**Kick-off: air-cooled home standby generator**

Households that lose power for days after storms need a generator that stands outdoors, burns piped natural gas or propane, and starts unattended when a separate transfer switch calls. We plan 20,000 a year.

**Output**
- At least 18 kW on propane and 16 kW on natural gas, for as long as the outage lasts.
- Single phase, 120/240 V, 60 Hz.

**Size and place**
- Lid shut: within 1300 x 750 x 900 mm high.
- At most 250 kg dry, without battery and removable panels.
- It is carried on two 25 mm bars and bolted to a concrete pad, 450 mm from the house wall.
- The lid must open there by at least 55 degrees and stay open unaided. No hinge may be exposed when it is shut.

**Surroundings**
- Driving rain.
- At most 75 dB(A) at 7 m.
- A 12 mm test finger must not reach spinning parts.

**What it must mate with**
- Gas line: 1/2 NPT, 0.9 to 3 kPa. The fitter uses a pipe wrench, and the gas controls must not feel it.
- Site wiring: one 1 inch conduit for power and one 1/2 inch for signals, kept apart inside. The electrician needs 120 mm of bending room at the power terminals and must be able to connect with the lid locked.
- Starting battery: group 51, 238 x 129 x 223 mm, 13 kg.
- The front and end panels, and the lock that draws the lid down, are a separate project. Provide their fixings.

Processes and suppliers are open.

---

## What 18 kW asks of shaft and engine

I size for 20 kW, which leaves a margin over the 18 kW asked. That is 20,000 / 240 = 83 A, so the breaker is a two-pole 100 A. With an estimated 2.5 kW lost in the alternator, the engine must give 22.5 kW. A bought 999 cc V-twin gives 23 kW at 3600 rpm, or 23,000 / 377 = 61 N m.

Other loads that shape the set:
- **Mounts:** engine, alternator and exhaust weigh about 173 kg. Roughly two thirds rests on the alternator's pair, so 173 x 2/3 / 2 = 58 kg a mount. I buy mounts rated at 80 kg.
- **Heat:** the alternator's 2.5 kW leaves in an air stream of its own.
- **Hands on site:** wrench, lifting bars and lid.

## Fitting it into 1300 mm

| Choice | Taken | Alternative | Why it loses |
|---|---|---|---|
| Speed | two poles, 3600 rpm, direct | four poles, 1800 rpm | the same 23 kW needs 122 N m, so about twice the engine |
| Rotor support | on the crankshaft's taper, one outer bearing | two bearings and a coupling | another bearing and coupling to buy and align |
| Excitation | slip rings and brushes | magnets and an inverter | all 83 A would pass through electronics in a hot box |
| Muffler | across, above the alternator | beyond the alternator's end | 155 plus 30 of air each side is 215; 73 is free, so the set grows to 1324 |
| Lid | four-bar hinges inside | plain hinge at the rear edge | exposed; at 64 degrees the front edge stands at 722 + 666 sin 64 = 1320 high, against about 1160 |

From the left lie the exhaust bay, the alternator under heat shield and muffler, the engine, a steel bulkhead and a moulded tower. The tower is air duct, battery shelf and electrical box in one.

## Keeping a 1 mm air gap

The rotor is 142 across in a bore of 144. Its socket draws onto a 1 in 5 taper by an M12 through bolt. With 40 kN of pull, friction of 0.12 and a mean radius of 15.4 mm, the taper holds 40,000 x 0.12 x 0.0154 / 0.22 = 336 N m, against 61 rated. Firing pulses and a short circuit can load it several times harder than the rating; that peak has to be worked out before release.

The engine locates the rotor, so the 6206 at the far end floats in its seat. An O-ring stops its outer ring from creeping. The adapter's pilot has 0.06 of clearance and the shell's spigot 0.1, so together they can shift the stator by 0.08. Run-out, the shaft's bend under magnetic pull and the welded shell's roundness take more of the gap, and are still to be summed.

The stator is 190 long with 36 slots. Twenty-eight carry the two 120 V windings and eight the auxiliary winding that feeds the field. The stack is twisted by one slot, 10 degrees, to keep slot ripple out of the output.

## Two air streams and a hot muffler

The flywheel fan draws through the tower and blows over the engine's fins. The alternator's fan draws through 16 louvres, a drained rain trap and a bellows. The trap makes the air rise, so that rain stays behind.

The muffler's outlet has 54 holes of 5 mm, 1060 mm² in all, more than the 828 mm² bore of its tube; but sharp-edged holes pass only about 0.6 of their area, so the back pressure must be calculated, and may ask for more holes. They blow forward and down onto the heat shield, away from bellows and liners. The shield lies 5.5 below the muffler on six fixings. I estimate its first mode at 160 Hz, over the 60 Hz of the shaft and the 120 Hz at which the two-pole field pulls on the shell; this is to be tested.

## A lid that opens toward a wall

A pivot inside the rear rim would drive that rim down into the wall. A long stay (244 between pivots) and a short link (133) on each side first lift the lid and then carry it back. It turns 64 degrees and reaches about 180 behind the rear wall. The open rim hangs down to about 555, so the conduits enter at 505.

The links come to rest on stop pins. Disc springs brake them with an estimated 7.6 N m, so the lid settles onto the pins slowly.

## Where site trades touch the set

- **Gas:** a plate on the rear wall holds the inlet's hexagon, to keep the wrench from twisting the valve. Slots let the plate suit any angle of the hexagon. They run the way the wrench turns, so bolts alone would hold it by friction, and a slip would twist the valve and might leak gas. Two 5 mm pins therefore lock it: once the plate is set, the wall is drilled through the plate's holes, with a stop on the drill, and the pins are driven in. An estimated 90 N m from the wrench puts 90 / 0.076 = 1184 N on each pin, or 1184 / (5 x 1.9) = 125 MPa on the wall, whose aluminium yields at about 190.
- **Wiring:** conduits enter a steel pocket under the terminals. A steel partition runs from the entries up to the terminals. A screwed cover in the rear wall opens with the lid locked.
- **Lifting:** the base is drawn with a ledge over each bar and 35 mm holes in its front and rear sides. The rear wall stands behind the rear pair and would stop the bars, so it has two 35 mm holes of its own. They sit 3 higher, so that the bars bear on the base and not on the thin wall. Rubber blanks shut them when no bar is in.
- **Panels:** pins, slots, a hook, bumpers and a catch channel in the lid await them.

## Materials and processes at 20,000 a year

| Pieces | Material | Process | What it asks of the shape |
|---|---|---|---|
| Base, lid | aluminium 5052, 3.04 and 1.9 | drawn, pierced, powder coated | sloped or rounded walls; the lid's rim is turned in last |
| Rear wall | aluminium 5052, 1.9 | turret punched, folded, coated | flanges mitred at the corners |
| Frames, bulkhead, heat shield, brackets | galvanised steel, mostly 1.21 to 1.9 | blanked, bent | constant gauge, free flange ends |
| Hinge brackets and stays; links | DC01; S355; 2.66 | stamped, plated | flat pivot faces |
| Hinge rivets and pins | C10C | cold headed | stepped round shanks |
| Cross supports | DC01, 3.42 | drawn, plated | darts stiffen the steps |
| Stator shell, foot, lugs, arms | S235 | rolled or bent, welded, painted | no vents at the seam |
| Stator and rotor cores | M400-50A | stamped, interlocked | one section, but for the stator's stepped end |
| Rotor shaft | C45 | turned, ground | steps for each press fit |
| Adapter, end bracket | A380 | die cast, machined | draft, cored ears |
| Fan, end cover, air collar, coil formers | PA6-GF30 | injection moulded | draft, even walls |
| Muffler and pipes | stainless 304 | stamped, rolled, bent, welded | lapped joints |
| Tower | PP V0, 3 mm | injection moulded | 1 degree of draft |
| Tower covers | DC01, 1.21 | stamped, bent, coated | flanges over the tower's edge |
| Controller case | PC-ABS V0 | injection moulded | ribs and bosses along the draw |
| Liners, seals | foam, EPDM | cut, pressed, extruded | simple sections |

The tower shrinks and swells more than the steel behind it. One tab locates it, and the slots of the other four point at that tab. The farthest allows about 3 mm each way.

Bought whole: engine, mounts, bearing, brushes, breaker, terminals, gas valve, regulator, hoses and fasteners.

## Order of assembly

1. Wind and balance the rotor; weld the shell, press in the wound stator and pin it.
2. Bolt the adapter to the engine, draw the rotor onto the taper, then add stator, end bracket, brushes and cover.
3. Bolt on the cross supports and lower the set onto its mounts.
4. Add heat shield, muffler, bellows, left frame and bulkhead.
5. Fit the connection box, the bench-tested gas train, breaker, tower and controller.
6. Close with rear wall, inlet plate and its pins, access cover and lid; fill with oil and test.

## Check against the brief

| Target | Verdict |
|---|---|
| Unattended start | electric starter, controller and terminals for the transfer switch provided; to be tested |
| 18 kW propane, 16 kW natural gas | rated 20, estimated 18; both to be tested. Running for days isn't shown: it needs a heat balance of windings, engine and breaker, the oil's use, and a long test |
| 120/240 V, 60 Hz | 60 Hz met: 3600 / 60 on one pole pair; two 120 V windings in series are to give 240, voltage and regulation to be tested |
| 1300 x 750 x 900 | met: 1182 x 669 x 817 over lid and bolt heads; the end panels have 59 a side |
| 250 kg | met by estimate, 220 kg; to be weighed |
| Lid 55 degrees, 450 mm from wall | met: 64 degrees, about 180 mm |
| Lid stays open, hinges hidden | met: it rests on stops; all pivots lie inside |
| Test finger | met at the alternator's vents, 9.5 wide, and the engine's inlet guard, 9; the way in past the engine's cylinders to be tested |
| Driving rain; 75 dB(A) | to be tested |
| Gas at 0.9 to 3 kPa | 1/2 NPT met; flow at the lowest pressure to be tested |
| Wrench kept off the gas controls | two pins lock the plate; what the valve feels while the hexagon takes up its play, about 1 degree, is to be tested |
| Conduits, separation, access | met: holes of 35 and 22, steel partition, rear cover |
| Bending room 120 | met: 141 |
| Carried on bars | met: the holes of base and rear wall together leave 32 of height for a 25 bar |
| Bolted to a pad | met: six of the eight anchor holes can be reached with the rear wall on |
| Battery | size met: about 147 x 262 x 257 of room on the shelf, beside the air duct's bulge; the plastic shelf's creep under 13 kg in the warmth is yet to be calculated |
| Panel fixings | provided; to be tried with the panels |
| 20,000 a year | tooling suits it, but capacity isn't shown: one bottleneck below |

Trade-offs, both still open:
- The long edges of the large sheets don't fit a tumbler and are broken by hand at the bench. For 20,000 sets a year, either a brush machine must take over the flat blanks or the bench's hours must be shown to suffice.
- The lid's brake falls just short of its weight near the stops, about 8 N m. Near shut the weight gives about 18 N m, and a hand must lower the lid. Let go, it would drop on fingers, so steel springs, which stand the muffler's heat, must carry all 18 N m at the links there, with the brake in reserve, and fade before the lid tips toward its stops; their room and the pull that this asks of the lock have to be worked out. The model that follows doesn't have these springs: a lid that can safely be let go is missed, and this holds up its release.

design.py (build123d, millimetres) builds the pieces and their assembly, and ends with product, the parts list, where each made piece names the folder of its shop programs. Its other words: bodies: what moves as one, the first standing still; joins: how the copies of a body hold; joints: a tree, each at 0 in the pose drawn; stops: copies that meet at the end of a range; loops: pins that close a linkage; couples: gears, screws, belts and cables; followers: pushed along until they touch; springs: their two ends; order: each copy with the way it comes from, and how far; show: about six seconds of the product at work; carries: the load of its use; yearly: how many are made in a year; spec: the ratings, loads, sizes and flows of such a product; drives: what moves each axis; tools: tool points with their payload; harnesses: wires and cables with their ends, holds and runs, cut to length. Part 1 of 7:

FILE: design.py
"""Enclosure pieces have their origin on the floor under the middle of the set, lid pieces in the middle of the lid's rim,
engine and alternator pieces on the shaft's axis, controller pieces on the sloping panel."""

import functools
import math
from collections import namedtuple
from math import acos, atan2, cos, degrees, dist, hypot, radians, sin, sqrt, tan

from build123d import *


# Sheet gauges
GAUGE_20, GAUGE_18, GAUGE_16, GAUGE_14, GAUGE_12, GAUGE_11, GAUGE_10, PLATE = 0.91, 1.21, 1.52, 1.9, 2.66, 3.04, 3.42, 4.76
BEND_R, CORNER_R, ROOT_R = 2, 2, 0.8
EDGE_BREAK = 0.2  # on the cut edges of the sheets that a hand meets
FOAM = 10
DRAFT = 1
GRIP = 0.08  # by which hoses and foam are drawn into what they grip

# Base
BASE_T, BASE_H, BASE_Y = GAUGE_11, 65, 5
BASE_L, BASE_W, BASE_CORNER, BASE_BOW, BASE_BOW_X, BASE_BOW_R = 1166, 622, 44, 18, 220, 3000
PAN_L, PAN_Y, PAN_R, PAN_SLOPE, PAN_SHOULDER, PAN_ROOT = 1096, (-275, 301), 58, 12, 26, 9
LEDGE_Z, WELL_Z, WELL_Y, WELL_R, WELL_RIM = 54, 20, (213, 247), 11, 14
WELL_SECTION = [(-410, BASE_H, 0), (-382, LEDGE_Z, 40), (-332, LEDGE_Z, 24), (-303, WELL_Z, 14), (236, WELL_Z, 14), (265, LEDGE_Z, 16), (303, LEDGE_Z, 14), (318, BASE_H, 0)]  # x, z and radius
LIFT_X, LIFT_Z, LIFT_D = (-338, 274), 29, 35
WALL_LIFT_Z = LIFT_Z + 3  # the rear wall's holes sit higher, so that the bars bear on the base alone
ANCHOR_X, ANCHOR_Y, ANCHOR_END, ANCHOR_D, ANCHOR_SLOT = (-309, 253), (-304, 314), (565, 230), 8, (11, 20)
WEEP_X, WEEP_D = (-150, 90), 8  # drain the well

# Rear wall
WALL_T, WALL_X, WALL_Y, WALL_Z = GAUGE_14, 590, 326, (BASE_T, 716)
WALL_IN = WALL_Y - WALL_T
RETURN_X, RETURN_Y, WALL_CORNER, WALL_FLANGE = 557, 250, 18, 20
BUMPER_X, BUMPER_Z, BUMPER_H, PANEL_SLOT_Z = 570, (104, 616), 8, (66, 657)
LOUVRE, LOUVRE_X, LOUVRE_Z = (96, 12, 7), 52, range(140, 260, 17)  # the alternator's air inlet: length, width and height; columns and rows
ACCESS_X, ACCESS_Z, ACCESS_LAP, ACCESS_SEAL = (379, 501), (562, 685), (9, 19, 24), 1.5  # opening to the terminals; its cover laps sides, foot and head

# Left frame and bulkhead
FRAME_T, FRAME_TOP, FRAME_FRONT = GAUGE_16, 697, -266
FRAME_X, POST_X, RAIL_Z, FOOT_RAIL_TOP, RAIL_REAR = -420, -532, 630, 97, 266
POST_REAR, POST_SHOULDER, POST_SCREW_Y, POST_TAB = -236, 593, -252, (-261, -241)
DEFLECTOR_SLOPE, DEFLECTOR_W, DEFLECTOR_Y, RAIL_LIP = 17, 131, (-200, 308), 26
BULKHEAD_X, LIP_X = 346, 322
BULKHEAD_IN = BULKHEAD_X - FRAME_T
PIN_Y, PIN_Z, PIN_D, PIN_L, PIN_BOLTS = -251, 661, 8, 32, ((20, -11.5), (20, 11.5))
INTAKE_D, INTAKE_SEAL, INTAKE_SQUEEZE = 190, (20, 16), 4.5
GROMMETS = {"battery": (-208, 512), "control": (-150, 612), "power": (-195, 232), "gas valve": (285, 178)}
GROMMET_D, GROMMET_HOLE, CONDUIT_D = 35, 35.2, {"power": 27, "control": 22}

# Lid and hinges; pivots are (y, z), those on the lid in its own frame
LID_L, LID_W, LID_H, LID_T, LID_SHUT_Y, LID_SHUT_Z = 1182, 646, 95, GAUGE_14, 10, 722
LID_SKIRT, LID_INSET, LID_EAVES, LID_FLAT, LID_FOAM, LINER_EDGE = 28, 26, 79, 150, 8, 11
LINER_DRAFT = 4  # the liners' backs lean away from the lid's upright skirt
LID_FACETS, LID_CORNER, LID_KNEE_R, LID_BLEND, LID_CROWN_R = (40, 26), 24, 30, 20, 600
LID_BOW, LID_BOW_X, LID_BOW_R = 20, 250, 3000
NOTCH_X, NOTCH_Y = 489, 226
RIM_W, RIM_R = 21, 3  # the rim is turned in, as a seat for its seal
SEAL_INSET, SEAL_W, SEAL_R, SEAL_WALL, SEAL_CORNERS, STIFFENER_FOOT = 3, 19, 4, 2, (75, 48), (20, 105)
RIM_SQUEEZE, CROSS_SQUEEZE = 3, 4  # by the shut lid
SEAL_DROP = WALL_Z[1] - LID_SHUT_Z - RIM_SQUEEZE
LAP_X, LAP_INSET, LAP_T = (-451, 351), (1, 22), 4
CATCH_Y, CATCH_TOP, CATCH_LIP, CATCH_TAB, CATCH_INSET = -286, 36, 11, 21, 7  # the front stiffener's web, its lip and end tabs, and its edge on the rim
CROSS_SEAL_W, CROSS_SEAL_H, CROSS_SEAL_X, CROSS_SEAL_Y = 18, 14, (FRAME_X - 15, LIP_X + 13), (-309, 283)
STIFFENER_Z = FRAME_TOP - LID_SHUT_Z + CROSS_SEAL_H - CROSS_SQUEEZE
STAY_FOOT, LINK_FOOT, STAY_HEAD, LINK_HEAD = (178, 724), (280, 730), (-71, 50), (147, 58)
LINK_OPEN, LEAF_Y, LEAF_BOLTS = 3.5, (-100, 162), (-76, 108)
HINGE_T, HINGE_STEP, HINGE_GAP, LINK_W = GAUGE_12, 19, 0.2, 20
HINGE_FACE = HINGE_STEP + HINGE_T
RIVET_SHOULDER, RIVET_SHANK, RIVET_HEAD, RIVET_TAIL = 9, 6, (14, 2.8), (9, 2)
RIVET_NECK = HINGE_T + 2 * HINGE_GAP
FRICTION_DISC, DISC_FREE, DISC_PRESSED = (18, 9.2, 1), 1.4, 0.3  # disc spring DIN 2093 A 18 behind each end of a link; so pressed it gives 1250 N
LINK_GAP = DISC_FREE - DISC_PRESSED
STOP_D, STOP_H, STOP_REACH, PIN_SINK = 8, 5, 16, 9

# Power unit
AXIS_Y, AXIS_Z = 8, 245
SUPPORT_X, SUPPORT_W, SUPPORT_TOP, SUPPORT_T = (-241, 172), 56, 92, GAUGE_10
SUPPORT_STEP, SUPPORT_EDGE, DART_X, DART_R, DART_SLOPE = (149, 157), 9, 16, 5.5, 37
MOUNT_Y, MOUNT_TOP, MOUNT_PLATE, MOUNT_BOLTS, MOUNT_CAP, MOUNT_STUD = 176, 64, 2.5, 84, 34, 20
MOUNT_BOSS = 8  # the steel cap holds the cross support's skirts clear of the rubber
SUPPORT_SKIRT = [(124, -1, 20), (141, -15, 10), (155, -15, 10), (170, -3, 20), (210, -3)]  # its lower edge, as y, z and radius
ENGINE_BOLT_Y, FOOT_BOLT_Y, ENGINE_FOOT_Y, ENGINE_FOOT_H = 129, 68, 143, 23
FOOT_Z, FOOT_L, FOOT_W = SUPPORT_TOP - AXIS_Z, 184, 58

# Alternator
SHELL_R, SHELL_T, SHELL_X = 141, GAUGE_10, (-377, -37)
SHELL_IN = SHELL_R - SHELL_T
TUBE_D, TUBE_BORE, TUBE_L, TUBE_ANGLES = 17, 11, 48, (39, 141, 209, 331)
TUBE_R = SHELL_R + TUBE_D / 2
LUG_R, LUG_TOP, LUG_W, LUG_L, LUG_ANGLES = 152, 161, 56, 55, (44, 136, 224, 316)
EAR_T, POCKET_FLOOR, WASHER_T = 14, 4, 1.6
VENT_X, VENT_W, VENT_SLANT, VENTS = (-72.5, -48), 9.5, 10, 50
CORE_PIN_X, CORE_PIN_ANGLE, CORE_PIN_D, CORE_PIN_L = -169, 225, 5, 10
CORE_KEYWAY = 6.5  # the pin is tight in the shell, and finds this keyway wherever the press leaves the core
LEAD_X, LEAD_ANGLE, FIELD_LEAD_X, FIELD_HOLE = -105, 246, -352, 20
LEAD_GRIP, FIELD_GRIP = 18, 10  # bores of the bushes that take the pull off the windings' leads
CORE_X, CORE_FIT, STATOR_BORE, AIR_GAP = (-320, -130), 0.18, 144, 1
CORE_PILOT, CORE_STOP, CORE_STOP_ANGLES = ((6, 0.2), (3, 0.8)), (16, 9), (90, 210, 330)  # packets that lead the core in, as length and undersize; width and height of its stops
SLOTS, SLOT_W, SLOT_R, SLOT_MOUTH, SLOT_LINER = 36, 7, (74, 97), 3, 0.3
SKEW = 360 / SLOTS  # the stator's stack is twisted by one slot, which keeps the slot ripple out of the output
CORE_DUCTS, CORE_DUCT_W, CORE_DUCT_H = 24, 24, 4.5  # lead the cooling air between core and shell
END_TURN_R, END_TURN_L, END_TURN_GAP, SLOT_WEDGE = (76, 116), 38, 6, 1.5
LINER_X, LINED_W = (CORE_X[0] - 4, CORE_X[1] + 4), SLOT_W - 2 * SLOT_LINER
ROTOR_R = STATOR_BORE / 2 - AIR_GAP
POLE_W, SHOE_Z, POLE_LINER, COIL_BUILD, COIL_END, COIL_Z, FORMER_L = 76, 38, 0.5, 15, 26, (1, 37), 10
FORMER_R, FORMER_WALL, FORMER_SLEEVE, CHEEK_Z, CHEEK_W, CHEEK_RIBS, LINER_LAP = 6, 3, 50, 47, 88, (-32, -16, 0, 16, 32), 4
FORMER_ROOT = FORMER_WALL / 2  # where cheeks and sleeve meet the former's nose
DAMPER_R, DAMPER_D, DAMPER_T, DAMPER_ANGLES = 62.5, 8, 7.94, [pole + a for pole in (90, 270) for a in range(-40, 41, 16)]
POLE_X = (CORE_X[0] - DAMPER_T, CORE_X[1] + DAMPER_T)
DAMPER_X = (POLE_X[0] + 3, POLE_X[1] - 3)  # the bars end short in the plates, for plug welds that are dressed flush
SHAFT_D, SHAFT_X, HUB_D, TAPER_D, TAPER_X = 40, (-448, -8), 50, (27, 35), (-45, -5)
SHAFT_BORE, TAPER_DRAW = 13, 0.15  # the bolt draws the socket that far up the taper
JOURNAL_D, CORE_SEAT, CORE_SHOULDER = 30.01, SHAFT_D + 0.06, 44
KEY_X, KEY_L, KEY_W, KEY_H, KEY_FLOOR = sum(CORE_X) / 2, 180, 12, 8, SHAFT_D / 2 - 5  # DIN 6885 A; it fills the keyway, for balance
BEARING_X, BEARING_BORE, BEARING_D, BEARING_SEAT, BEARING_W = -401, 30, 62, 62.02, 16  # sealed 6206 in an H7 seat
BEARING_FLOOR, BEARING_MIDDLE = BEARING_X - 1.5, BEARING_X + BEARING_W / 2  # the engine locates the rotor, so this bearing floats
CREEP_BORE, CREEP_CORD, CREEP_GROOVE = 61, 2.5, (66, 3.4)  # the O-ring that keeps its outer ring from turning
RING_X, RING_W, RING_D, RING_BORE, RING_SEAT = (-435, -419), 12, 50, 42, 28
FAN_X, FAN_HUB_X, FAN_EYE, FAN_R, FAN_FLAT, FAN_WALL, FAN_BLADES = (-78, -46), -70, 72, 122, 23, 3, 13
FAN_SHOULDER, FAN_FIT, FAN_HUB_D, FAN_TEETH, FAN_TOOTH = 54, 0.05, 60, 8, (12, 3.5, 4)  # the steel hub; its teeth's width, height and length
CLIP_GROOVE = (47, 2.15)  # DIN 471, behind the fan
SHROUD_X, SHROUD_RIM, SHROUD_EYE = -82.5, 9.5, 150
GROOVE_X, GROOVE_W, GROOVE_FLOOR = (SHAFT_X[0] - 4, -371), 4, 11  # lead the field wires from the shaft's end under the bearing
HUB_X, PLASTIC_FIT, RING_GLUE, RING_BARRIER, LEAD_NOTCH = (RING_X[0] - 9, BEARING_X - 3), 0.06, 0.1, 49, 6
WEDGE_T, WEDGE_H, WEDGE_EDGE, WEDGE_CROWN, WEDGE_LIP, LIP_GAP = 5, 70, 1.5, 28, 32, 2.7
COIL_SIDE, COIL_TIP = POLE_W / 2 + POLE_LINER + COIL_BUILD, POLE_X[0] - FORMER_L - COIL_END
DRUM_END, SPIGOT_R, SPIGOT_L = -515, SHELL_IN - 0.05, 5
SPIDER_X, SPIDER_BACK, BOSS_CORE, BEARING_LIP, COVER_SKIRT = -405, -380, 10, 55, 5
COVER_R, COVER_ANGLES = SHELL_R - 5, (75, 165, 255, 345)  # screws of the end cover
COVER_WEEP = 6  # drains the end bracket
FUSES_Y, FUSE_PITCH, FUSES_BODY = -78, 10, (42, 34, 17)  # the windings' fuse block, behind the end cover
BRUSH, BRUSH_L, BRUSH_PLATE, BRUSH_DECK = (6, 10), 23.6, 0.6, 31
BRUSH_TOP, BRUSH_X = RING_D / 2 + BRUSH_L, sum(RING_X) / 2
ENGINE_FACE, ENGINE_PILOT, ENGINE_CIRCLE, ADAPTER_FLOOR = 30, 146.06, 165, 6  # SAE J609 face
PILOT_BORE, PILOT_LEAD = ENGINE_PILOT + 0.06, 0.8  # the adapter slips on to the engine's pilot, over a chamfer
DUCT_X, DUCT_TILT, DUCT_D, DUCT_SPAN, CUFF, FOLDS, FOLD_DEPTH = -452, 18, 104, (154, 289), 14, 6, 15
COLLAR_T, COLLAR_DEPTH, COLLAR_W, COLLAR_RIM, COLLAR_Z = 2.5, 23, 212, 13, (120, 275, 414)  # the rain trap behind the louvres: foot, shoulder and head
COLLAR_BOLTS = [*[(s * (COLLAR_W + COLLAR_RIM) / 2, z) for s in (-1, 1) for z in (140, 260)], (0, COLLAR_Z[2] + COLLAR_RIM / 2)]

# Engine; in a bank's frame z runs up the cylinder and y toward the vee
BORE, STROKE, ROD_L, CRANKPIN_D, MAIN_D = 90, 78.5, 135, 42, 45
PISTON_RINGS, PISTON_RING = (16, 22, 27), (3.5, 1.5)  # over the pin; depth and height
BANK_X, BANK_ANGLE, DECK, HEAD_TOP, COVER_TOP = (113, 137), 45, 210, 300, 337
CASE_X, CASE_Y, BLOWER_X, BLOWER_Y, GUIDE_Y = (ENGINE_FACE, 215), 115, (216, 318), 191, 212
SHAFT_SEAL, SEAL_X, IGNITION_X, IGNITION_POSTS = (60, 7), (ENGINE_FACE - 5, 208), (243, 255), [(y, 152) for y in (-21, 21)]
CAM_Z, CAM_BASE, CAM_NOSE, VALVE_LIFT, MODULE, CRANK_TEETH, GEAR_X = 105, 16, 9, 7, 2.5, 28, (40, 60)
CAM_OFF = CAM_Z * sin(radians(BANK_ANGLE))
VALVE_X, VALVE_Y, CHAMBER_ROOF, VALVE_TIP, SPRING_Z, ROCKER_AT = 21, 14, 218.5, 312, (268, 302), (44, 320)
LOBE_ANGLES = (-60, -165, -15, -120)  # front exhaust and inlet, rear exhaust and inlet
SOLENOID_AT, SOLENOID_X, SOLENOID_D, STARTER_STUD, ENGINE_SOCKET = (34, -42), (120, 200), 44, (40, -48), (240, 208, 10)
CHARGE_POLES, RECTIFIER_AT, RECTIFIER_BODY, SENDERS_AT = 18, (236, 132), (30, 44, 18), [(90, -62), (90, -96)]  # places as x and z
RING_TEETH, PINION_TEETH, PINION_THROW, STARTER_Y = 110, 11, 12, 152
PORT_X, PORT_Y, PORT_Z, PORT_STUDS = -93, -16, 247, 58
MIXER_X, MIXER_Z, MIXER_INLET, THROTTLE_X, THROAT_D = (126, 188), 326, 142, 176, 32
CLEANER_Z, CLEANER_CROWN, KNOB_AT, FILTER_X = (350, 444), 1200, (67, 143), 277
INLET_X, INLET_Z, INLET_D, PLUG_AT, PLUG_LEAN = 45, 246, 25, (0, -14, CHAMBER_ROOF), 12
DRAIN_X, DRAIN_Z = 100, 104

# Exhaust
MUFFLER_X, MUFFLER_Z, MUFFLER_D, MUFFLER_L, MUFFLER_T = -285, 497, 155, 426, GAUGE_18
PIPE_D, PIPE_WALL, PIPE_BEND, PIPE_KNEE = 34.9, 1.5, 60, -192
PIPE_Y = (PORT_Z - PORT_Y) * sin(radians(BANK_ANGLE))
PIPE_Z = AXIS_Z + (PORT_Z + PORT_Y) * cos(radians(BANK_ANGLE))
OUTLET_X, OUTLET_HOLE = (-211, -40), 5
OUTLET_SEAM, OUTLET_ROWS = 42, range(152, 293, 28)  # from +y toward +z: three rows blow to the front
OUTLET_HOLES = [(OUTLET_X[0] + 14 + 12 * i + 6 * (row % 2), a - OUTLET_SEAM) for i in range(9) for row, a in enumerate(OUTLET_ROWS)]  # along the tube, and round it from its seam
SEAM_ANGLE, SEAM_LAP, SEAM_END, SEAM_GAP = 40, (7, 17), 8, 0.2
PATCH_W, PATCH_ARC, PATCH_FLAT, PATCH_HOLE = 58, 54, 3, (PIPE_D + 0.2, PIPE_D + 1)
CAP_DEPTH, CAP_BEAD, CAP_SKIRT, FLANGE_T, GASKET_T = 6, 2, 4, PLATE, 1
BAFFLE_Y, BAFFLE_RIM, BLEED_D, BLEEDS = 80, 14, 6, [polar(56, 30 + 60 * i) for i in range(6)]
INNER_D, INNER_L, INNER_HOLE = 44.5, 220, 6
INNER_HOLES = [(14 * i, 22.5 + 45 * j) for i in range(-4, 5) for j in range(8)]
SHIELD_X, SHIELD_W, SHIELD_Z, SHIELD_FLANGES = (-556, -82), 240, 414, (10, 20)
SHIELD_UNDER = SHIELD_Z - FRAME_T
ANGLE_X, ANGLE_TOP, ANGLE_BOLT_X, ANGLE_BOLT_Z = (-205, -105), 467, (-193, -117), 455
ARM_X, ARM_Y, ARM_PAD, ARM_SEAT = (-348, -222), 100, 13, (41, 66)  # studs in the four arms, half their pads, and where they stand on the shell
SPACER_AT, SPACER_D, SPACER_L = (-135, AXIS_Y + 16), 14, 12
STAND_X, STAND_W, STAND_TOP, ANGLE_Z = (-346, -270), 70, SHIELD_UNDER - WASHER_T, SHIELD_UNDER - SPACER_L
SHIELD_STUD = (-485, AXIS_Y - 20)
OUTRIGGER_X, OUTRIGGER_H, PLATE_SLOT = -520, 16, 14

# Tower
TOWER_X, TOWER_WALL, TOWER_FRONT, TOWER_REAR, TOWER_TOP, TOWER_EDGE = 535, 3, -256, 283, 768, 8
HEAD_Z, SHELF_Z, COLUMN_Y, COLUMN_Z, RECESS_X, SKIRT_X = 574, 313.5, (-24, 160), 90, 470, 506
BRIDGES = [(-188, -108, z, z + 15) for z in (584, 609)] + [(241, 269, z, z + 13) for z in (546, 569, 592, 615)]  # for cable ties, as y and z from and to
SHELF_R, SHELF_RIBS = 4, (-240, -200, -160, -120)
TOWER_SPAN, TOWER_FOOT, SKIRT_REAR = (BULKHEAD_X - 1, TOWER_X + 5), BASE_H + 3.6, COLUMN_Y[1] - 22
COLUMN_SLOT_X, COLUMN_SLOT_Z, COLUMN_SLOT_W = 453, range(122, 310, 25), 15
TOWER_GATE, GATE_HOLE = (-130, 456), 8  # the sprue's scar behind the middle tab, and the bulkhead's hole that clears it
PANEL_Z, PANEL_KNEE, PANEL_X, PANEL_SLOTS = 615, 67, 446, (198, 229)
PANEL_SLOPE = degrees(atan2(TOWER_TOP - PANEL_Z, PANEL_KNEE - TOWER_FRONT))
COVER_T, COVER_SEAM, COVER_FOOT = GAUGE_18, 128, 537
BAY_X, BAY_Z, BAY_FOOT, BAY_STUD_Y, COVER_TAB = 520, (535.5, 692), 27, 302, (400, 460, 304)  # the connection box, and the breaker cover's tab on it
LIMITER_D, LIMITER_FLANGE, TAB_PLAY = 8.5, (17, 1.5), 0.007  # the tabs slide by that share of their way from the middle one
COVER_LEFT = {"Control panel": BULKHEAD_X + 0.5, "Breaker cover": BULKHEAD_X - COVER_T}
BOX_FRONT, SCREEN_Y, SCREEN_Z = -276, (-249, -112), (92, 292)
GUARD_BARS, GUARD_BAR, GUARD_COLUMNS, GUARD_BOSS = (113, 163, 213, 263), 8, 3, 6.4  # the grid behind the inlet screen; its bars lie behind the tower's own
CONTROLLER_W, CONTROLLER_Y, CONTROLLER_H, CONTROLLER_WALL = 145, (26, 317), 11, 2.5
KEYS = [(-33, 152), (-14, 152), (5, 152), (35, 152), (35, 169), (35, 186)]
KEY_SIZE, KEY_TRAVEL, KEY_WEB, MAT_T = (15.6, 13.6), 1, (1, 0.8), 1.5  # the web's rise and its thickness across
KEY_COLLAR, KEY_SQUEEZE = (1, 2.4), 0.4  # a collar round each key, from and to, which the front presses
DISPLAY_AT, USB_AT = (-16, 179), (-16, 95)
KEY_LAMPS, POWER_LAMPS, LAMP = [(x, y + 11) for x, y in KEYS[:3]], [(x, 127) for x in (-29, -9, 3, 23)], (6, 2.2)
CONTROLLER_IN, LABEL_DEPTH, BACK_DEPTH = CONTROLLER_H - CONTROLLER_WALL, 0.5, 28
BOARD_X, BOARD_Y, BOARD_R = 54, (62, 278), 3
BOARD_Z, BOARD_T, BOARD_SCREWS = -4, 1.6, [(x, y) for x in (-47, 47) for y in (72, 132, 268)]
WINDOW_X, WINDOW_Y, PANEL_GASKET, PANEL_SQUEEZE, GASKET_RIB = 58, (52, 284), (5, 4), 1.4, 1.2  # the panel's window; width and thickness of its gasket
SOCKET_AT, MAINS_SOCKET_AT = (-29, 213.5), (19, 228.5)
SINK_W, SINK_Y, SINK_BASE, SINK_FINS, SINK_FIN, SINK_H, SINK_PAD = 72, (248, 273), 4, 9, 2, 52, 1  # the field regulator's heat sink
SINK_GAPS = [(i + 1 - SINK_FINS / 2) * (SINK_W - SINK_FIN) / (SINK_FINS - 1) for i in range(SINK_FINS - 1)]
BACK_VENTS = (76, 84, 92, 176, 184)
BREAKER_AT, BREAKER_PIVOT = (397, 170, 706), 50  # heights
LINK_TIE, LINK_D, SENSOR_D = (480, 158), 5.1, 5.6  # the link's cable is tied to the breaker's bracket; both screened cables across
SITE_CONDUITS = [(35, (402, 505)), (22, (463, 505))]  # holes for 1 and 1/2 inch conduit, below the sweep of the lid
POCKET_X, POCKET_Y, POCKET_Z = 483, 247, 477  # side, front and floor of the pocket that they enter
PARTITION_X, PARTITION_CRANK = (440, 463), (524, 547)  # between mains and signals: at the conduits and at the terminals
RAIL_X, RAIL_Y, TERMINAL_Z, TERMINAL_PLATE = (352, 515), 232, 650, (566, 668)  # 140 of bending room under the terminals
LOAD_X = {"L1": 388, "L2": 404, "N": 420, "PE": 436}
SIGNAL_W, END_STOP_W = 5.2, 8
UTILITY_X = [LOAD_X["PE"] + 8 + SIGNAL_W * (i + 0.5) for i in range(2)]
SCREEN_TERMINAL_X, *SIGNAL_X = [PARTITION_X[1] + 2 + SIGNAL_W * (i + 0.5) for i in range(5)]
END_STOP_X = (LOAD_X["L1"] - 8 - END_STOP_W / 2, *[row[-1] + (SIGNAL_W + END_STOP_W) / 2 for row in (UTILITY_X, SIGNAL_X)])
EARTH_AT, STRAP_AT, ENGINE_EARTH_X, LUG_T = (95, 574), (295, 128), (100, 135), 1.5
# Round each earth stud a pad of 18 is masked from the powder, so that the lug lies on bare metal
BONDS = {"Control panel": ((95, 672), (105, 735)), "Breaker cover": ((208, 680), (175, 738))}  # earth studs in bulkhead and cover, as y and z
SKIN_BONDS = {"Rear wall": (WALL_Y, (428, 582), (424, 548)), "Access cover": (WALL_Y + ACCESS_SEAL + WALL_T, (394, 582), (412, 590))}  # outer face; earth studs in the terminal bracket and in the piece, as x and z
CLAMP_AT, BASE_CLAMP_AT, CLAMP_WALL, CLAMP_REACH = (20, 470), (268, -186), 3, 24
TIE_MOUNTS, TIE_HOLE, TIE_SADDLE = [((292, -50, LEDGE_Z), 90), ((328, -50, BASE_H), 90), ((-46, -136, WELL_Z), -10), ((SUPPORT_X[0], -127, WELL_Z), 4)], 6.4, 6  # place and heading of the cable
PINCH_Z = 19  # the bolt of a battery clamp, from its post
BLOWER_TIE, BLOWER_FUSES, FUSE_BODY = (262, 170), [(228, 68), (252, 68)], (34, 22, 14)  # x and z of the governor lead's tie mount and of the fuse holders

# Gas train
GAS_X, GAS_Y, GAS_PLATE_Y, VALVE_Z, REGULATOR_Z, SELECTOR_Z = 422, 234, 205, 145, 285, 413
GAS_LEG_X, SELECTOR_X, SELECTOR_PLUG = 500, 508, (GAS_Y + 17, SELECTOR_Z + 31)
NPT_D, NPT_PITCH, NPT_L, NPT_BORE = 21.3, 25.4 / 14, 14, 15.8  # 1/2 NPT
VALVE_IN, VALVE_OUT, REGULATOR_IN = 270, VALVE_Z + 27, REGULATOR_Z - 88  # faces of the ports
SEAT_X, SEAT_D, PLUNGER_D, PLUNGER_L, PLUNGER_LIFT, PLUNGER_SPRING = GAS_X + 11, 12, 12, 36, 6, (7, 24)
PLUNGER_STOP = PLUNGER_L + PLUNGER_LIFT
RISER_L, INLET_L = REGULATOR_IN - VALVE_OUT + 2 * NPT_L, 76
INLET_FLATS, INLET_HOLE, INLET_SCREWS = 27, 38, 76  # a plate on the rear wall holds the inlet's hexagon
INLET_SLOT, INLET_SWING, REGULATOR_FLOAT = 8, 32, 4  # the plate turns to any angle of the hexagon; the regulator follows a turn more or less of both the riser's threads

X, Y, Z = Vector(1, 0, 0), Vector(0, 1, 0), Vector(0, 0, 1)
CUT, KEEP, ASIDE = Mode.SUBTRACT, Mode.INTERSECT, Mode.PRIVATE
SIDES = (-1, 1)


# ---------------------------------------------------------------- places

def polar(radius, angle, centre=(0, 0)):
    return centre[0] + radius * cos(radians(angle)), centre[1] + radius * sin(radians(angle))


def heading(a, b):
    return degrees(atan2(b[1] - a[1], b[0] - a[0]))


def seat(at, way):
    """A place whose z points along way."""
    way = Vector(way)
    return Plane(origin=at, x_dir=Y if abs(way.X) > 0.9 else X, z_dir=way).location


def spot(frame, *at):
    """A point of a frame, in the product's coordinates."""
    return [round(v, 3) for v in (frame * Pos(*at)).position]


def way_of(frame, way):
    return [round(v, 6) for v in (frame * Pos(way)).position - frame.position]


# The four-bar hinge: the links' lengths come from the shut lid, the open lid from the short link's angle.
STAY_SHUT, LINK_SHUT = [(y + LID_SHUT_Y, z + LID_SHUT_Z) for y, z in (STAY_HEAD, LINK_HEAD)]
STAY_L, LINK_L, HEADS_APART = dist(STAY_FOOT, STAY_SHUT), dist(LINK_FOOT, LINK_SHUT), dist(STAY_HEAD, LINK_HEAD)
LINK_SWING = heading(LINK_FOOT, LINK_SHUT) - LINK_OPEN
LINK_TOP = polar(LINK_L, LINK_OPEN, LINK_FOOT)
DIAGONAL = dist(STAY_FOOT, LINK_TOP)
STAY_OPEN = heading(STAY_FOOT, LINK_TOP) + degrees(acos((STAY_L**2 + DIAGONAL**2 - HEADS_APART**2) / (2 * STAY_L * DIAGONAL)))
STAY_TOP = polar(STAY_L, STAY_OPEN, STAY_FOOT)
LID_OPEN = heading(STAY_TOP, LINK_TOP) - heading(STAY_HEAD, LINK_HEAD)
STOP_AT = polar((LINK_W + STOP_D) / 2, LINK_OPEN - 90, polar(STOP_REACH, LINK_OPEN, LINK_FOOT))

FLOOR = Location()
LID = Pos(0, *LINK_TOP) * Rot(LID_OPEN, 0, 0) * Pos(0, -LINK_HEAD[0], -LINK_HEAD[1])
DEFLECTOR = Pos(FRAME_X, 0, RAIL_Z) * Rot(0, -DEFLECTOR_SLOPE, 0) * Pos(0, 0, FRAME_T)
HINGES = ((FRAME_X, 1), (LIP_X, -1))  # the face that carries each hinge, and the way in from it
SET = Pos(0, AXIS_Y, AXIS_Z)
BANKS = (Pos(BANK_X[0], 0, 0) * Rot(BANK_ANGLE, 0, 0), Pos(BANK_X[1], 0, 0) * Rot(0, 0, 180) * Rot(BANK_ANGLE, 0, 0))
VALVES = [SET * bank * Pos(side * x, 0, 0) for bank, side in zip(BANKS, (1, -1)) for x in (-VALVE_X, VALVE_X)]
PORTS = [SET * bank * seat((side * PORT_X, PORT_Y, PORT_Z), -side * X) for bank, side in zip(BANKS, (1, -1))]
PLUG = Pos(*PLUG_AT) * Rot(PLUG_LEAN, 0, 0)
CRANKPIN = -STROKE / 2 * sin(radians(BANK_ANGLE))  # y and z of the crankpin in either bank
WRIST_Z = CRANKPIN + sqrt(ROD_L**2 - CRANKPIN**2)
KEY = Pos(KEY_X, 0, KEY_FLOOR)
MUFFLER = Pos(MUFFLER_X, AXIS_Y, MUFFLER_Z)
DUCT = Pos(DUCT_X, 0, 0) * Rot(DUCT_TILT - 90, 0, 0)
PANEL = Pos(PANEL_X, TOWER_FRONT, PANEL_Z) * Rot(PANEL_SLOPE, 0, 0)
LEAD_OUT = SET * Pos(LEAD_X, 0, 0) * Rot(LEAD_ANGLE - 90, 0, 0)
FIELD_OUT = SET * Pos(FIELD_LEAD_X, 0, 0) * Rot(90, 0, 0)
GAS_SEAT = seat((SEAT_X, GAS_Y, VALVE_Z), X)
BOOTS = (Pos(524, -236, SHELF_Z + 25) * Rot(0, -36, 0), Pos(490, -150, 393) * Rot(0, -28, 0))

# Screwed joints: the screw, the way its head looks, where the heads sit, what it passes, what holds it, and the nut with its depth.
# Flange nuts lock by their teeth; every other machine screw and nut, but for those of earth leads and service covers, is fitted with medium thread locker.
Fixing = namedtuple("Fixing", "screw way points through holder nut grip frame", defaults=(None, 0, FLOOR))
M6, STUD, CLINCH, NUT, WELD_NUT = "Bolt M6x12", "Stud M6x15", "Clinch nut M6", "Nut M6", "Weld nut M10"


def on_studs(places, through, t, stud=STUD, nut=NUT):
    """A fixing on flush studs in the bulkhead, whose other face carries the liner."""
    return Fixing(stud, -X, [(BULKHEAD_IN, y, z) for y, z in places], through, "Bulkhead", nut, FRAME_T + t)


COVER_SCREWS = [(TOWER_X + COVER_T - PANEL_X, y, -14) for y in (112, 312)]
REAR_COVER_SCREW = (TOWER_X + COVER_T, 168, 755)
TOWER_TABS = [(-212, 324), (-140, 447), (-209, 560), (190, 523), (172, 105)]
GUARD_SCREWS = [(y - s * 16, z) for y, s in zip(SCREEN_Y, SIDES) for z in (GUARD_BARS[0], GUARD_BARS[-1])]
FIXINGS = {
    "mounts": Fixing(M6, Z, [(x + i * MOUNT_BOLTS / 2, AXIS_Y + j * MOUNT_Y, WELL_Z + MOUNT_PLATE) for x in SUPPORT_X for j in SIDES for i in SIDES], [], "Base", CLINCH, MOUNT_PLATE + BASE_T),
    "foot rail": Fixing(M6, Z, [(FRAME_X - 14, y, BASE_H + FRAME_T) for y in (-174, 235)], ["Foot rail"], "Base", CLINCH, FRAME_T + BASE_T),
    "bulkhead": Fixing(M6, Z, [(BULKHEAD_X + 15, y, BASE_H + FRAME_T) for y in (-215, 0, 240)], ["Bulkhead"], "Base", CLINCH, FRAME_T + BASE_T),
    "post": Fixing("Black screw M5x10", X, [(FRAME_X + FRAME_T, -248, z) for z in (80, 165)], ["Foot rail"], "Left frame", "Clinch nut M5", 2 * FRAME_T),
    "post foot": Fixing("Black screw M5x10", -X, [(POST_X, POST_SCREW_Y, 80)], ["Left frame"], "Foot rail", "Clinch nut M5", 2 * FRAME_T),
    "post head": Fixing("Black screw M5x10", -X, [(POST_X, POST_SCREW_Y, 584)], ["Left frame"], "Deflector", "Clinch nut M5", FRAME_T + GAUGE_18),
    "wall to deflector": Fixing(M6, Y, [(-72, WALL_Y, 15)], ["Rear wall"], "Deflector", CLINCH, WALL_T + GAUGE_18, DEFLECTOR),
    "wall to frame": Fixing(M6, Y, [(FRAME_X - 22, WALL_Y, z) for z in (645, 677)], ["Rear wall"], "Left frame", CLINCH, WALL_T + FRAME_T),
    "wall to rail": Fixing(M6, Y, [(FRAME_X - 18, WALL_Y, 81)], ["Rear wall"], "Foot rail", CLINCH, WALL_T + FRAME_T),
    "wall to bulkhead": Fixing(M6, Y, [(BULKHEAD_X + 15, WALL_Y, z) for z in (90, 380, 670)], ["Rear wall"], "Bulkhead", CLINCH, WALL_T + FRAME_T),
    "bumpers": Fixing("Screw M5x12", -Y, [(s * BUMPER_X, RETURN_Y - BUMPER_H + 3, z) for s in SIDES for z in BUMPER_Z], [], "Rear wall", "Clinch nut M5", BUMPER_H - 3 + WALL_T),
    "collar": Fixing("Screw M4x10", Y, [(DUCT_X + x, WALL_Y, z) for x, z in COLLAR_BOLTS], ["Rear wall", "Air collar"], None, "Nut M4", WALL_T + COLLAR_T),
    "left pin": Fixing(STUD, -X, [(FRAME_X - FRAME_T, PIN_Y + y, PIN_Z + z) for y, z in PIN_BOLTS], [], "Left frame", NUT, FRAME_T + GAUGE_11),
    "right pin": on_studs([(PIN_Y + y, PIN_Z + z) for y, z in PIN_BOLTS], [], GAUGE_11),
    "left hinge": Fixing(M6, X, [(FRAME_X + HINGE_T, y, 684) for y in (158, 286)], ["Left hinge foot"], "Left frame", CLINCH, HINGE_T + FRAME_T),
    "right hinge": Fixing(M6, -X, [(LIP_X - HINGE_T, y, 684) for y in (158, 286)], ["Right hinge foot"], "Bulkhead", CLINCH, HINGE_T + FRAME_T),
    "left leaf": Fixing("Bolt M6x10", X, [(FRAME_X + HINGE_T, y, 17) for y in LEAF_BOLTS], ["Left hinge leaf"], "Left stiffener", CLINCH, HINGE_T + GAUGE_18, LID),
    "right leaf": Fixing("Bolt M6x10", -X, [(LIP_X - HINGE_T, y, 17) for y in LEAF_BOLTS], ["Right hinge leaf"], "Right stiffener", CLINCH, HINGE_T + GAUGE_18, LID),
    "adapter": Fixing("Bolt M10x25", -X, [(ENGINE_FACE - ADAPTER_FLOOR, *polar(ENGINE_CIRCLE / 2, a)) for a in (15, 165, 225, 315)], ["Adapter"], "Engine crankcase", frame=SET),
    "shell": Fixing("Cap screw M10x60", -X, [(SHELL_X[1] - TUBE_L, *polar(TUBE_R, a)) for a in TUBE_ANGLES], [], "Adapter", frame=SET),
    "end bracket": Fixing("Cap screw M8x25", X, [(SHELL_X[0] + GAUGE_10 + WASHER_T, *polar(LUG_R, a)) for a in LUG_ANGLES], [], "End bracket", frame=SET),
    "brush holder": Fixing("Screw M5x12", -X, [(SPIDER_X - 3, s * 22, 46) for s in SIDES], ["Brush holder"], "End bracket", frame=SET),
    "winding fuses": Fixing("Screw M5x12", -X, [(SPIDER_X - 3, -46, s * 22) for s in SIDES], ["Fuse block"], "End bracket", frame=SET),
    "brush cap": Fixing("Tapping screw 2.9x9.5", Z, [(BRUSH_X, s * 11, BRUSH_TOP + 2) for s in SIDES], ["Brush cap"], "Brush holder", frame=SET),
    "end cover": Fixing("Screw M4x16", -X, [(DRUM_END - 3, *polar(COVER_R, a)) for a in COVER_ANGLES], ["End cover"], "End bracket", frame=SET),
    "alternator foot": Fixing("Bolt M10x20", -Z, [(SUPPORT_X[0], s * FOOT_BOLT_Y, FOOT_Z - SUPPORT_T) for s in SIDES], [], "Alternator foot", WELD_NUT, SUPPORT_T + GAUGE_10, SET),
    "engine foot": Fixing("Bolt M10x40", -Z, [(SUPPORT_X[1], s * ENGINE_BOLT_Y, FOOT_Z - SUPPORT_T) for s in SIDES], ["Engine crankcase"], None, "Nut M10", SUPPORT_T + ENGINE_FOOT_H, SET),
    "shield arms": Fixing(STUD, Z, [(x, AXIS_Y + s * ARM_Y, SHIELD_Z) for s in SIDES for x in ARM_X], [], "Heat shield", NUT, FRAME_T + GAUGE_12),
    "shield end": Fixing("Bolt M6x25", Z, [(*SPACER_AT, SHIELD_Z)], ["Heat shield"], "Muffler stand", CLINCH, FRAME_T + SPACER_L + GAUGE_12),
    "shield tip": Fixing(STUD, Z, [(*SHIELD_STUD, SHIELD_Z)], ["Shield stand"], "Heat shield", NUT, FRAME_T + WASHER_T + GAUGE_12),
    "angle": Fixing(M6, Z, [(x, -11, ANGLE_Z + GAUGE_14) for x in ANGLE_BOLT_X], ["Muffler angle"], "Muffler stand", CLINCH, GAUGE_14 + GAUGE_12),
    "muffler": Fixing("Bolt M8x16", Y, [(x, GAUGE_14 + GAUGE_11, ANGLE_BOLT_Z) for x in ANGLE_BOLT_X], ["Muffler plate", "Muffler angle"], None, "Nut M8", GAUGE_14 + GAUGE_11),
    "tower": on_studs(TOWER_TABS, [], TOWER_WALL + LIMITER_FLANGE[1]),
    "air box": Fixing(M6, X, [(SKIRT_X, -262, z) for z in (112, 262)], ["Tower"], "Air box front", CLINCH, TOWER_WALL + GAUGE_18),
    "air box foot": Fixing("Black screw M5x10", X, [(SKIRT_X, -226, 78)], ["Tower"], "Air box front", "Clinch nut M5", TOWER_WALL + GAUGE_18),
    "panel": Fixing("Bolt M6x10", X, COVER_SCREWS, ["Control panel"], "Tower", "Insert M6", COVER_T, PANEL),
    "rear cover": Fixing("Bolt M6x10", X, [REAR_COVER_SCREW], ["Breaker cover"], "Tower", "Insert M6", COVER_T),
    "breaker bracket": on_studs([(y, 664) for y in (132, 184)], ["Breaker bracket"], FRAME_T),
    "bracket end": Fixing(M6, X, [(TOWER_X, 146, 719)], ["Tower"], "Breaker bracket", CLINCH, TOWER_WALL + FRAME_T),
    "breaker": Fixing("Screw M5x12", -Z, [(BREAKER_AT[0], BREAKER_AT[1] + y, BREAKER_AT[2] - FRAME_T) for y in (-30, 10)], ["Breaker bracket"], "Breaker case"),
    "connection box": on_studs([(BAY_STUD_Y, BAY_Z[1] - 16)], ["Connection box"], FRAME_T),
    "conduit pocket": on_studs([(BAY_STUD_Y, POCKET_Z - 16)], ["Conduit pocket"], FRAME_T),
    "terminal bracket": on_studs([(RAIL_Y - 19, sum(TERMINAL_PLATE) / 2)], ["Terminal bracket"], FRAME_T),
    "rail": Fixing("Stud M4x8", -Y, [(x - s * 10, RAIL_Y - FRAME_T, TERMINAL_Z) for x, s in zip(RAIL_X, SIDES)], [], "Terminal bracket", "Nut M4", FRAME_T + 1),
    "partition": Fixing("Stud M4x8", -Y, [(PARTITION_X[1] + 13, RAIL_Y - FRAME_T, TERMINAL_PLATE[0] + 24)], ["Bay partition"], "Terminal bracket", "Nut M4", FRAME_T + GAUGE_18),
    "partition foot": Fixing("Stud M4x8", -Y, [(PARTITION_X[0] + 13, POCKET_Y, POCKET_Z + 22)], ["Bay partition"], "Conduit pocket", "Nut M4", FRAME_T + GAUGE_18),
    "cover tab": Fixing("Black screw M5x10", Z, [(sum(COVER_TAB[:2]) / 2, COVER_TAB[2] - 8, BAY_Z[1] + COVER_T)], ["Breaker cover"], "Connection box", "Clinch nut M5", COVER_T + FRAME_T),
    "access cover": Fixing("Screw M5x12", Y, [(x - s * 12, WALL_Y + ACCESS_SEAL + WALL_T, z) for x, s in zip(ACCESS_X, SIDES) for z in (ACCESS_Z[0] - ACCESS_LAP[1] + 8, ACCESS_Z[1] + ACCESS_LAP[2] - 9)],
                           ["Access cover", "Access gasket"], "Rear wall", "Clinch nut M5", ACCESS_SEAL + 2 * WALL_T),
    "inlet plate": Fixing(M6, Y, [(GAS_X + s * INLET_SCREWS / 2, WALL_Y + GAUGE_11, VALVE_Z) for s in SIDES], [], "Rear wall", CLINCH, GAUGE_11 + WALL_T),
    "earth": on_studs([EARTH_AT], [], LUG_T),
    "bonds": on_studs([at for at, _ in BONDS.values()], [], LUG_T),
    **{f"{cover} earth": Fixing("Stud M6x12", -X, [(COVER_LEFT[cover], *at)], [], cover, NUT, COVER_T + LUG_T) for cover, (_, at) in BONDS.items()},
    "skin bonds": Fixing(STUD, -Y, [(x, RAIL_Y - FRAME_T, z) for _, (x, z), _ in SKIN_BONDS.values()], [], "Terminal bracket", NUT, FRAME_T + LUG_T),
    **{f"{skin} earth": Fixing(STUD, Y, [(x, y, z)], [], skin, NUT, WALL_T + LUG_T) for skin, (y, _, (x, z)) in SKIN_BONDS.items()},
    "strap": Fixing(STUD, X, [(BULKHEAD_X, *STRAP_AT)], [], "Bulkhead", NUT, FRAME_T + LUG_T),
    "engine earth": Fixing(M6, Y, [(x, ENGINE_FOOT_Y + LUG_T, FOOT_Z + ENGINE_FOOT_H / 2) for x in ENGINE_EARTH_X], [], "Engine crankcase", frame=SET),
    "cable clamp": on_studs([(CLAMP_AT[0] + CLAMP_REACH, CLAMP_AT[1])], [], 2),
    "base clamp": Fixing(M6, Z, [(BASE_CLAMP_AT[0] + CLAMP_REACH, BASE_CLAMP_AT[1], LEDGE_Z + 2)], [], "Base", CLINCH, 2 + BASE_T),
    "controller": Fixing("Screw M4x16", Z, [(s * 60, 43.5, CONTROLLER_H - 1) for s in SIDES], ["Controller front"], "Control panel", "Clinch nut M4", CONTROLLER_H - 1 + COVER_T, PANEL),

    "controller head": Fixing("Tapping screw 2.9x9.5", -Z, [(s * 45, WINDOW_Y[1] + 12, -COVER_T) for s in SIDES], ["Control panel"], "Controller front", frame=PANEL),
    "screen guard": Fixing("Tapping screw 2.9x9.5", -X, [(SKIRT_X - TOWER_WALL - FOAM - GAUGE_20, *at) for at in GUARD_SCREWS], ["Screen guard"], "Tower"),
    "board": Fixing("Tapping screw 2.9x13", -Z, [(x, y, BOARD_Z - CONTROLLER_WALL) for x, y in BOARD_SCREWS], ["Controller back", "Controller board"], "Controller front", frame=PANEL),
    "heat sink": Fixing("Screw M3x8", Z, [(s * SINK_GAPS[-1], 261, BOARD_Z + BOARD_T) for s in SIDES], ["Controller board", "Thermal pad"], "Heat sink", frame=PANEL),
    "gas bracket": on_studs([(GAS_PLATE_Y - 18, z) for z in (150, 325)], ["Gas bracket"], GAUGE_14),
    "wall to gas bracket": Fixing("Screw M5x12", Y, [(GAS_LEG_X + 9, WALL_Y, z) for z in (131, 268)], ["Rear wall"], "Gas bracket", "Clinch nut M5", WALL_T + GAUGE_14),
    "gas valve": Fixing(M6, -Y, [(GAS_X + s * 20, GAS_PLATE_Y - GAUGE_14, VALVE_Z) for s in SIDES], ["Gas bracket"], "Gas valve"),
    "regulator": Fixing(M6, -Y, [(GAS_X + s * 30, GAS_PLATE_Y - GAUGE_14, REGULATOR_Z) for s in SIDES], [], "Gas regulator"),
}
# Thread diameter and length of each screw
SCREWS = {M6: (6, 12), "Bolt M6x10": (6, 10), "Bolt M6x25": (6, 25), "Bolt M8x16": (8, 16), "Bolt M10x20": (10, 20), "Bolt M10x25": (10, 25), "Bolt M10x40": (10, 40), "Cap screw M8x25": (8, 25), "Cap screw M10x60": (10, 60),
          STUD: (6, 15), "Stud M6x12": (6, 12), "Stud M4x8": (4, 8), "Screw M3x8": (3, 8), "Screw M4x10": (4, 10), "Screw M4x16": (4, 16), "Screw M5x12": (5, 12), "Black screw M5x10": (5, 10), "Tapping screw 2.9x9.5": (2.9, 9.5), "Tapping screw 2.9x13": (2.9, 13)}
PITCH = {3: 0.5, 4: 0.7, 5: 0.8, 6: 1, 8: 1.25, 10: 1.5, 12: 1.75}
CLEARANCE = {2.9: 3.2, 3: 3.2, 4: 4.5, 5: 5.5, 6: 6.6, 8: 9, 10: 11}
NUT_HOLE = {"Clinch nut M4": 5.4, "Clinch nut M5": 6.4, CLINCH: 8.7, "Insert M6": 7, WELD_NUT: 12.5}
TAPPING_PILOT = 2.3


# ---------------------------------------------------------------- features

def rounded(corners, radii, closed=True):
    """A wire through the corners, each rounded by its radius."""
    turns = []
    for i, (c, r) in enumerate(zip(corners, radii)):
        if not r:
            turns.append((c, None, c))
            continue
        u, v = (corners[i - 1] - c).normalized(), (corners[(i + 1) % len(corners)] - c).normalized()
        half = radians(u.get_angle(v)) / 2
        turns.append((c + u * (r / tan(half)), c + (u + v).normalized() * (r / sin(half) - r), c + v * (r / tan(half))))
    edges = []
    for i, (start, middle, end) in enumerate(turns):
        if middle is not None:
            edges.append(Edge.make_three_point_arc(start, middle, end))
        onward = turns[(i + 1) % len(turns)][0]
        if (closed or i + 1 < len(turns)) and (onward - end).length > 1e-6:
            edges.append(Edge.make_line(end, onward))
    return Wire(edges)


def outline(points, r=0):
    """A sketch through (u, v) or (u, v, radius)."""
    if sum(a[0] * b[1] - a[1] * b[0] for a, b in zip(points, [*points[1:], points[0]])) < 0:
        points = points[::-1]
    return Face(rounded([Vector(p[0], p[1]) for p in points], [p[2] if len(p) > 2 else r for p in points]))


def both_sides(half):
    """The points of an outline that is symmetric about u = 0."""
    return [*half, *[(-p[0], *p[1:]) for p in half[::-1] if p[0]]]


def rect(u0, u1, v0, v1, r=0):
    return outline([(u0, v0), (u1, v0), (u1, v1), (u0, v1)], r)


def pad(at, wide, high, r=0):
    return rect(at[0] - wide / 2, at[0] + wide / 2, at[1] - high / 2, at[1] + high / 2, r)


def disc(d, at=(0, 0)):
    return Face(Wire.make_circle(d / 2, Plane(origin=(*at, 0))))


def hexagon(flats, at=(0, 0), r=0):
    return outline([polar(flats / sqrt(3), 60 * i, at) for i in range(6)], r)


def beside(points, gap, closed=False):
    """The line that runs gap to the left of the points."""
    corners, shifted = [Vector(p[0], p[1]) for p in points], []
    for i, c in enumerate(corners):
        before, after = (c - corners[i - 1]), (corners[(i + 1) % len(corners)] - c)
        if not closed:
            before, after = (after if i == 0 else before), (before if i == len(corners) - 1 else after)
        m, n = Z.cross(before).normalized(), Z.cross(after).normalized()
        p = c + (m + n) * (gap / (1 + m.dot(n)))
        shifted.append((p.X, p.Y))
    return shifted


def inset_outline(points, inset):
    """A sketch that much within an anticlockwise outline of (u, v, radius)."""
    corners = [Vector(p[0], p[1]) for p in points]
    bulge = [1 if (c - corners[i - 1]).cross(corners[(i + 1) % len(corners)] - c).Z > 0 else -1 for i, c in enumerate(corners)]
    return outline([(*at, p[2] and p[2] - way * inset) for at, p, way in zip(beside(points, inset, closed=True), points, bulge)])


def bent(points, t, r=BEND_R):
    """The section of a bent sheet: one face follows the points, the metal lies t to their left, bends have r inside."""
    near, far = [[*p, 0] for p in points], [[*p, 0] for p in beside(points, t)]
    for i in range(1, len(points) - 1):
        a, b, c = (Vector(*p) for p in points[i - 1:i + 2])
        outside = (b - a).cross(c - b).Z * t > 0
        near[i][2], far[i][2] = (r + abs(t), r) if outside else (r, r + abs(t))
    return outline(near + far[::-1])


def gear(teeth, turn=0, at=(0, 0)):
    """An involute spur gear's outline, with backlash; its first tooth points along turn."""
    pitch = MODULE * teeth / 2
    base = pitch * cos(radians(20))
    involute = lambda r: degrees(tan(acos(min(base / r, 1))) - acos(min(base / r, 1)))
    flank = [(r, 84 / teeth + involute(pitch) - involute(r)) for r in (pitch - 1.25 * MODULE, pitch, pitch + 0.9 * MODULE)]
    tooth = [(r, -a) for r, a in flank] + flank[::-1]
    return outline([polar(r, turn + 360 * i / teeth + a, at) for i in range(teeth) for r, a in tooth])


def level(axis, at):
    """The sketch plane across an axis: (y, z) across X, (x, z) across Y, (x, y) across Z."""
    return (Plane.YZ if axis is X else Plane.XZ if axis is Y else Plane.XY).offset(-at if axis is Y else at).location


def prism(sketch, axis, start, end, mode=Mode.ADD, taper=0, frame=FLOOR):
    """Extrudes a sketch, or several, along an axis."""
    way = Vector(way_of(frame, axis)).normalized() if frame is not FLOOR else axis
    way = way if end > start else -way
    faces = [frame * level(axis, start) * face for face in (sketch if isinstance(sketch, list) else [sketch])]
    faces = [face if face.normal_at().dot(way) > 0 else -face for face in faces]
    return extrude(faces, abs(end - start), taper=taper, mode=mode)


def skewed(sketch, start, end, mode=Mode.ADD):
    """Extrudes a sketch, or several, along x with the stator's twist; each lies as drawn at the core's drive end."""
    turn = lambda x: SKEW * (x - CORE_X[1]) / (CORE_X[1] - CORE_X[0])
    faces = [Rot(turn(start), 0, 0) * level(X, start) * face for face in (sketch if isinstance(sketch, list) else [sketch])]
    return add([Solid.extrude_linear_with_rotation(face, (start, 0, 0), (end - start) * X, turn(end) - turn(start)) for face in faces], mode=mode)


def blend(sections, axis, mode=Mode.ADD, frame=FLOOR):
    """Lofts straight from sketch to sketch; sections are (place on the axis, sketch)."""
    return loft([frame * level(axis, at) * sketch for at, sketch in sections], ruled=True, mode=mode)


def turned(profile, axis=Z, mode=Mode.ADD, frame=FLOOR):
    """Revolves a sketch, or points, of (place on the axis, radius)."""
    plane = Plane(origin=(0, 0, 0), x_dir=axis, z_dir=Y if axis is not Y else X).location
    sketch = outline(profile) if isinstance(profile, list) else profile
    return revolve(frame * plane * sketch, Axis((0, 0, 0), axis).located(frame), mode=mode)


def block(x0, x1, y0, y1, z0, z1, mode=Mode.ADD, frame=FLOOR):
    return prism(rect(x0, x1, y0, y1), Z, z0, z1, mode, frame=frame)


def sleeve(d, bore, start, end, axis=Z, mode=Mode.ADD, frame=FLOOR):
    return turned([(start, bore / 2), (end, bore / 2), (end, d / 2), (start, d / 2)], axis, mode, frame)


def pipe(points, d, r, mode=Mode.ADD):
    """Sweeps a circle along straights and bends of radius r, or a list of radii."""
    corners = [Vector(p) for p in points]
    path = rounded(corners, [0, *(r if isinstance(r, list) else [r] * (len(corners) - 2)), 0], closed=False)
    return sweep(Face(Wire.make_circle(d / 2, Plane(origin=corners[0], z_dir=corners[1] - corners[0]))), path, mode=mode)


def round_corners(sheet, t, r=CORNER_R):
    """Rounds the corners of a sheet piece's outline, where its cut edges are long enough."""
    meeting = {}
    for edge in sheet.edges():
        for vertex in edge.vertices():
            meeting.setdefault(vertex, []).append(edge)

    def is_corner(edge):
        cuts = [other for other in meeting[edge.vertices()[0]] if other != edge]
        if len(cuts) != 2 or any(cut.geom_type != GeomType.LINE or cut.length < 2.2 * r for cut in cuts):
            return False
        return cuts[0].tangent_at().cross(cuts[1].tangent_at()).length > 0.3

    fillet(sheet.edges().filter_by(lambda e: abs(e.length - t) < 1e-3 and is_corner(e)), r)


def creases(piece, where):
    """The edges chosen by their middles, each with the sine of the turn between its faces: negative at an inside corner."""
    meeting = {}
    for face in piece.faces():
        for edge in face.edges().filter_by(lambda e: where(*(e @ 0.5))):
            meeting.setdefault(edge, []).append(face.normal_at(edge @ 0.5))
    return [(edge, sides[0].cross(sides[-1]).dot(edge % 0.5)) for edge, sides in meeting.items()]


def round_roots(piece, r=ROOT_R, where=lambda x, y, z: True):
    """Rounds the sharp inside corners of a moulding or casting."""
    fillet([edge for edge, turn in creases(piece, where) if turn < -0.6], r)
